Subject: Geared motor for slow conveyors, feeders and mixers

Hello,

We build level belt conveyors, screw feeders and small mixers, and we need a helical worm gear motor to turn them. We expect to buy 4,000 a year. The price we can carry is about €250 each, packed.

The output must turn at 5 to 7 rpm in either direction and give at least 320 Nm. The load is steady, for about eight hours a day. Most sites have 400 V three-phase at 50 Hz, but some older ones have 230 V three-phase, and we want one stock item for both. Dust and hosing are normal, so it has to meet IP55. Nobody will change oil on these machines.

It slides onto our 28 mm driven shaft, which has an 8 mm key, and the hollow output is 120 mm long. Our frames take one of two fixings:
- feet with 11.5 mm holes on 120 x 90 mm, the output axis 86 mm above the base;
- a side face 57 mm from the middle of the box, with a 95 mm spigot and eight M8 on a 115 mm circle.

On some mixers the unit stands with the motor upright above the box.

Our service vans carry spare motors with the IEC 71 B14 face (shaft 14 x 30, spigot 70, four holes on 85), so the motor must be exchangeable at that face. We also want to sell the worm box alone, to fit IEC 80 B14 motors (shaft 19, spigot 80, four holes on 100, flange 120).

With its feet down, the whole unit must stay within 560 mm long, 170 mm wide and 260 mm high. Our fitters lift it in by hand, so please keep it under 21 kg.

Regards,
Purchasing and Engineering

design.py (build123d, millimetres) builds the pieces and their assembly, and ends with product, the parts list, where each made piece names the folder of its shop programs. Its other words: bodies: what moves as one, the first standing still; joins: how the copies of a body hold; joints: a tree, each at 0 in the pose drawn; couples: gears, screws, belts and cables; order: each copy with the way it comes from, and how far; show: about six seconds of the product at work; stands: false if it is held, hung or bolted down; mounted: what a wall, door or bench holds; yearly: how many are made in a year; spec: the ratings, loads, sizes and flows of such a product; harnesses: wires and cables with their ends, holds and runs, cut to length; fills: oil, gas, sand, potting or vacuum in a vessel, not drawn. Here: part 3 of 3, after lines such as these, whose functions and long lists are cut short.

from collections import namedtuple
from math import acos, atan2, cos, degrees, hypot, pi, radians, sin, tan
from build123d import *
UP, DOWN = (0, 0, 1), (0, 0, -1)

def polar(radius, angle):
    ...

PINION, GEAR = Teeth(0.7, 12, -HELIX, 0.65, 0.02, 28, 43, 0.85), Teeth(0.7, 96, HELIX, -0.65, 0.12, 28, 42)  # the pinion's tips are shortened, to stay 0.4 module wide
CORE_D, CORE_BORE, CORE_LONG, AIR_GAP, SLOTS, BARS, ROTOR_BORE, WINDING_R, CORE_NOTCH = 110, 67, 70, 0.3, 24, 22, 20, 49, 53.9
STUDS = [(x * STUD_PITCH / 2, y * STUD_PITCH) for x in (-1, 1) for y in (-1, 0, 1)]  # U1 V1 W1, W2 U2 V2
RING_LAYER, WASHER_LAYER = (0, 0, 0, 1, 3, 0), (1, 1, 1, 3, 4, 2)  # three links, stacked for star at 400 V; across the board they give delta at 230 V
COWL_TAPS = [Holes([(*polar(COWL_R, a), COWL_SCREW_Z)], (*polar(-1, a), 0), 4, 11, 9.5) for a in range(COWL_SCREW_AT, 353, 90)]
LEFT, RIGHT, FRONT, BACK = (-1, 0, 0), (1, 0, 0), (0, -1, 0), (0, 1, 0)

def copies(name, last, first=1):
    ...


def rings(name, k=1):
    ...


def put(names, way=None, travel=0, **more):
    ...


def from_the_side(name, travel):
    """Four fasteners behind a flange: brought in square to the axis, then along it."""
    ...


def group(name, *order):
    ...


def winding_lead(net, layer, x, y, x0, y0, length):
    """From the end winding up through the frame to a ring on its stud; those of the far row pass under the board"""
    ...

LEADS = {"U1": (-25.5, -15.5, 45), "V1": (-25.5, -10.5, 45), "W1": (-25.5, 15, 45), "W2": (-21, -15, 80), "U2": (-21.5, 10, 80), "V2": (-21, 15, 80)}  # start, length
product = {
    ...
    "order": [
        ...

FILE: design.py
        group("motor", put("Motor frame-1"),
              group("stator", put("Stator core-1"), put(copies("Slot liner", SLOTS), RIGHT, 80), put("Winding-1", in_place="wound"),
                    put(copies("Slot wedge", SLOTS), RIGHT, 100), put("Phase paper-1", LEFT, 20), put("Phase paper-2", RIGHT, 20)),
              put("@stator", RIGHT, 120), put("Stator screw-1", UP, 20),
              group("rotor", put("Rotor core-1"), put("Rotor cage-1", RIGHT, 90),  # the cage is cast through the core, not slid in
                    put("Motor shaft-1", LEFT, 170), put(rings("Motor"), LEFT, 55), put(rings("Motor", 2), RIGHT, 50)),
              put("@rotor", RIGHT, 190), put("Flange shield-1", LEFT, 70), put("Wave washer-1", RIGHT, 40), put("Rear shield-1", RIGHT, 65),
              *[put(f"Shield nut-{k + 1}", way, 15) for k, way in enumerate((BACK, FRONT, DOWN, BACK, UP, FRONT, DOWN))],
              put(copies("Shield washer", 4), LEFT, 30), put(copies("Shield washer", 8, 5), RIGHT, 30),
              put([*copies("Shield bolt", 3), "Top bolt-1"], LEFT, 30), put(copies("Shield bolt", 7, 4), RIGHT, 30), put("Motor seal-1", LEFT, 45), put("Motor seal-2", RIGHT, 40),
              put("Fan-1", RIGHT, 30), put("Fan circlip-1", RIGHT, 10), put("Cowl-1", RIGHT, 75),
              *[put(f"Cowl {name}-{k + 1}", (0, -h.way[0], -h.way[1]), 14) for k, h in enumerate(COWL_TAPS) for name in ("washer", "screw")],
              put("Rating plate-1", FRONT, 10), put(copies("Plate screw", 2), FRONT, 10), put("Motor key-1", (0, *polar(1, 180 / PINION.count)), 10),
              put("Box gasket-1", UP, 10), put("Terminal box-1", UP, 10), put(copies("Box washer", 4), UP, 40), put(copies("Box screw", 4), UP, 40),
              *[put(f"Earth {name}-1", UP, 40) for name in ("washer", "lock washer", "screw")],
              put("Terminal board-1", UP, 35), put(copies("Board screw", 2), UP, 40), *[put(link, UP, 25) for link in copies("Star link", 3)],
              *[put(copies(f"Terminal {name}", 6), UP, 25) for name in ("washer", "lock washer", "nut")],
              put(["Cable gland-1", "Blanking plug-1"], FRONT, 15), put("Lid gasket-1", UP, 10), put("Lid-1", UP, 10), put(copies("Lid screw", 4), UP, 20)),
        put("@motor", RIGHT, 40), *from_the_side("Motor bolt", 20.5),
    ],
    "harnesses": [winding_lead(net, layer, *stud, *lead) for (net, lead), layer, stud in zip(LEADS.items(), RING_LAYER, STUDS)],
    "show": [{"move": {"motor": 720}, "seconds": 1}, {"move": {"motor": 43200}, "seconds": 5, "steady": True}],
    "fills": [{"in": "Housing-1", "of": "synthetic gear oil", "litres": 0.7},  # up to the worm's pitch line, over the lowest rollers of its bearings: the wheel is too slow to splash
              {"in": "Stage body-1", "of": "synthetic gear oil", "litres": 0.1}],  # covers the mesh with the motor up or down too; poured with the body tilted, pinion side high, to vent its pockets
    "stands": False,
    "mounted": ["Housing-1"],
    "spec": {"volts": 400, "watts": 370,  # three phases in star; watts at the motor's shaft; the installer adds cable, fuses and overload relay
             "ip": 55,  # once the supply cable is clamped in the gland
             "size": [507, 148, 233], "grams": 18500,
             "mates": [["Housing-1", "worm box 075"], ["Wheel hub-1", "keyed hub 28"]],
             "loads": [{"joint": "output", "newton_metres": 365}]},
}
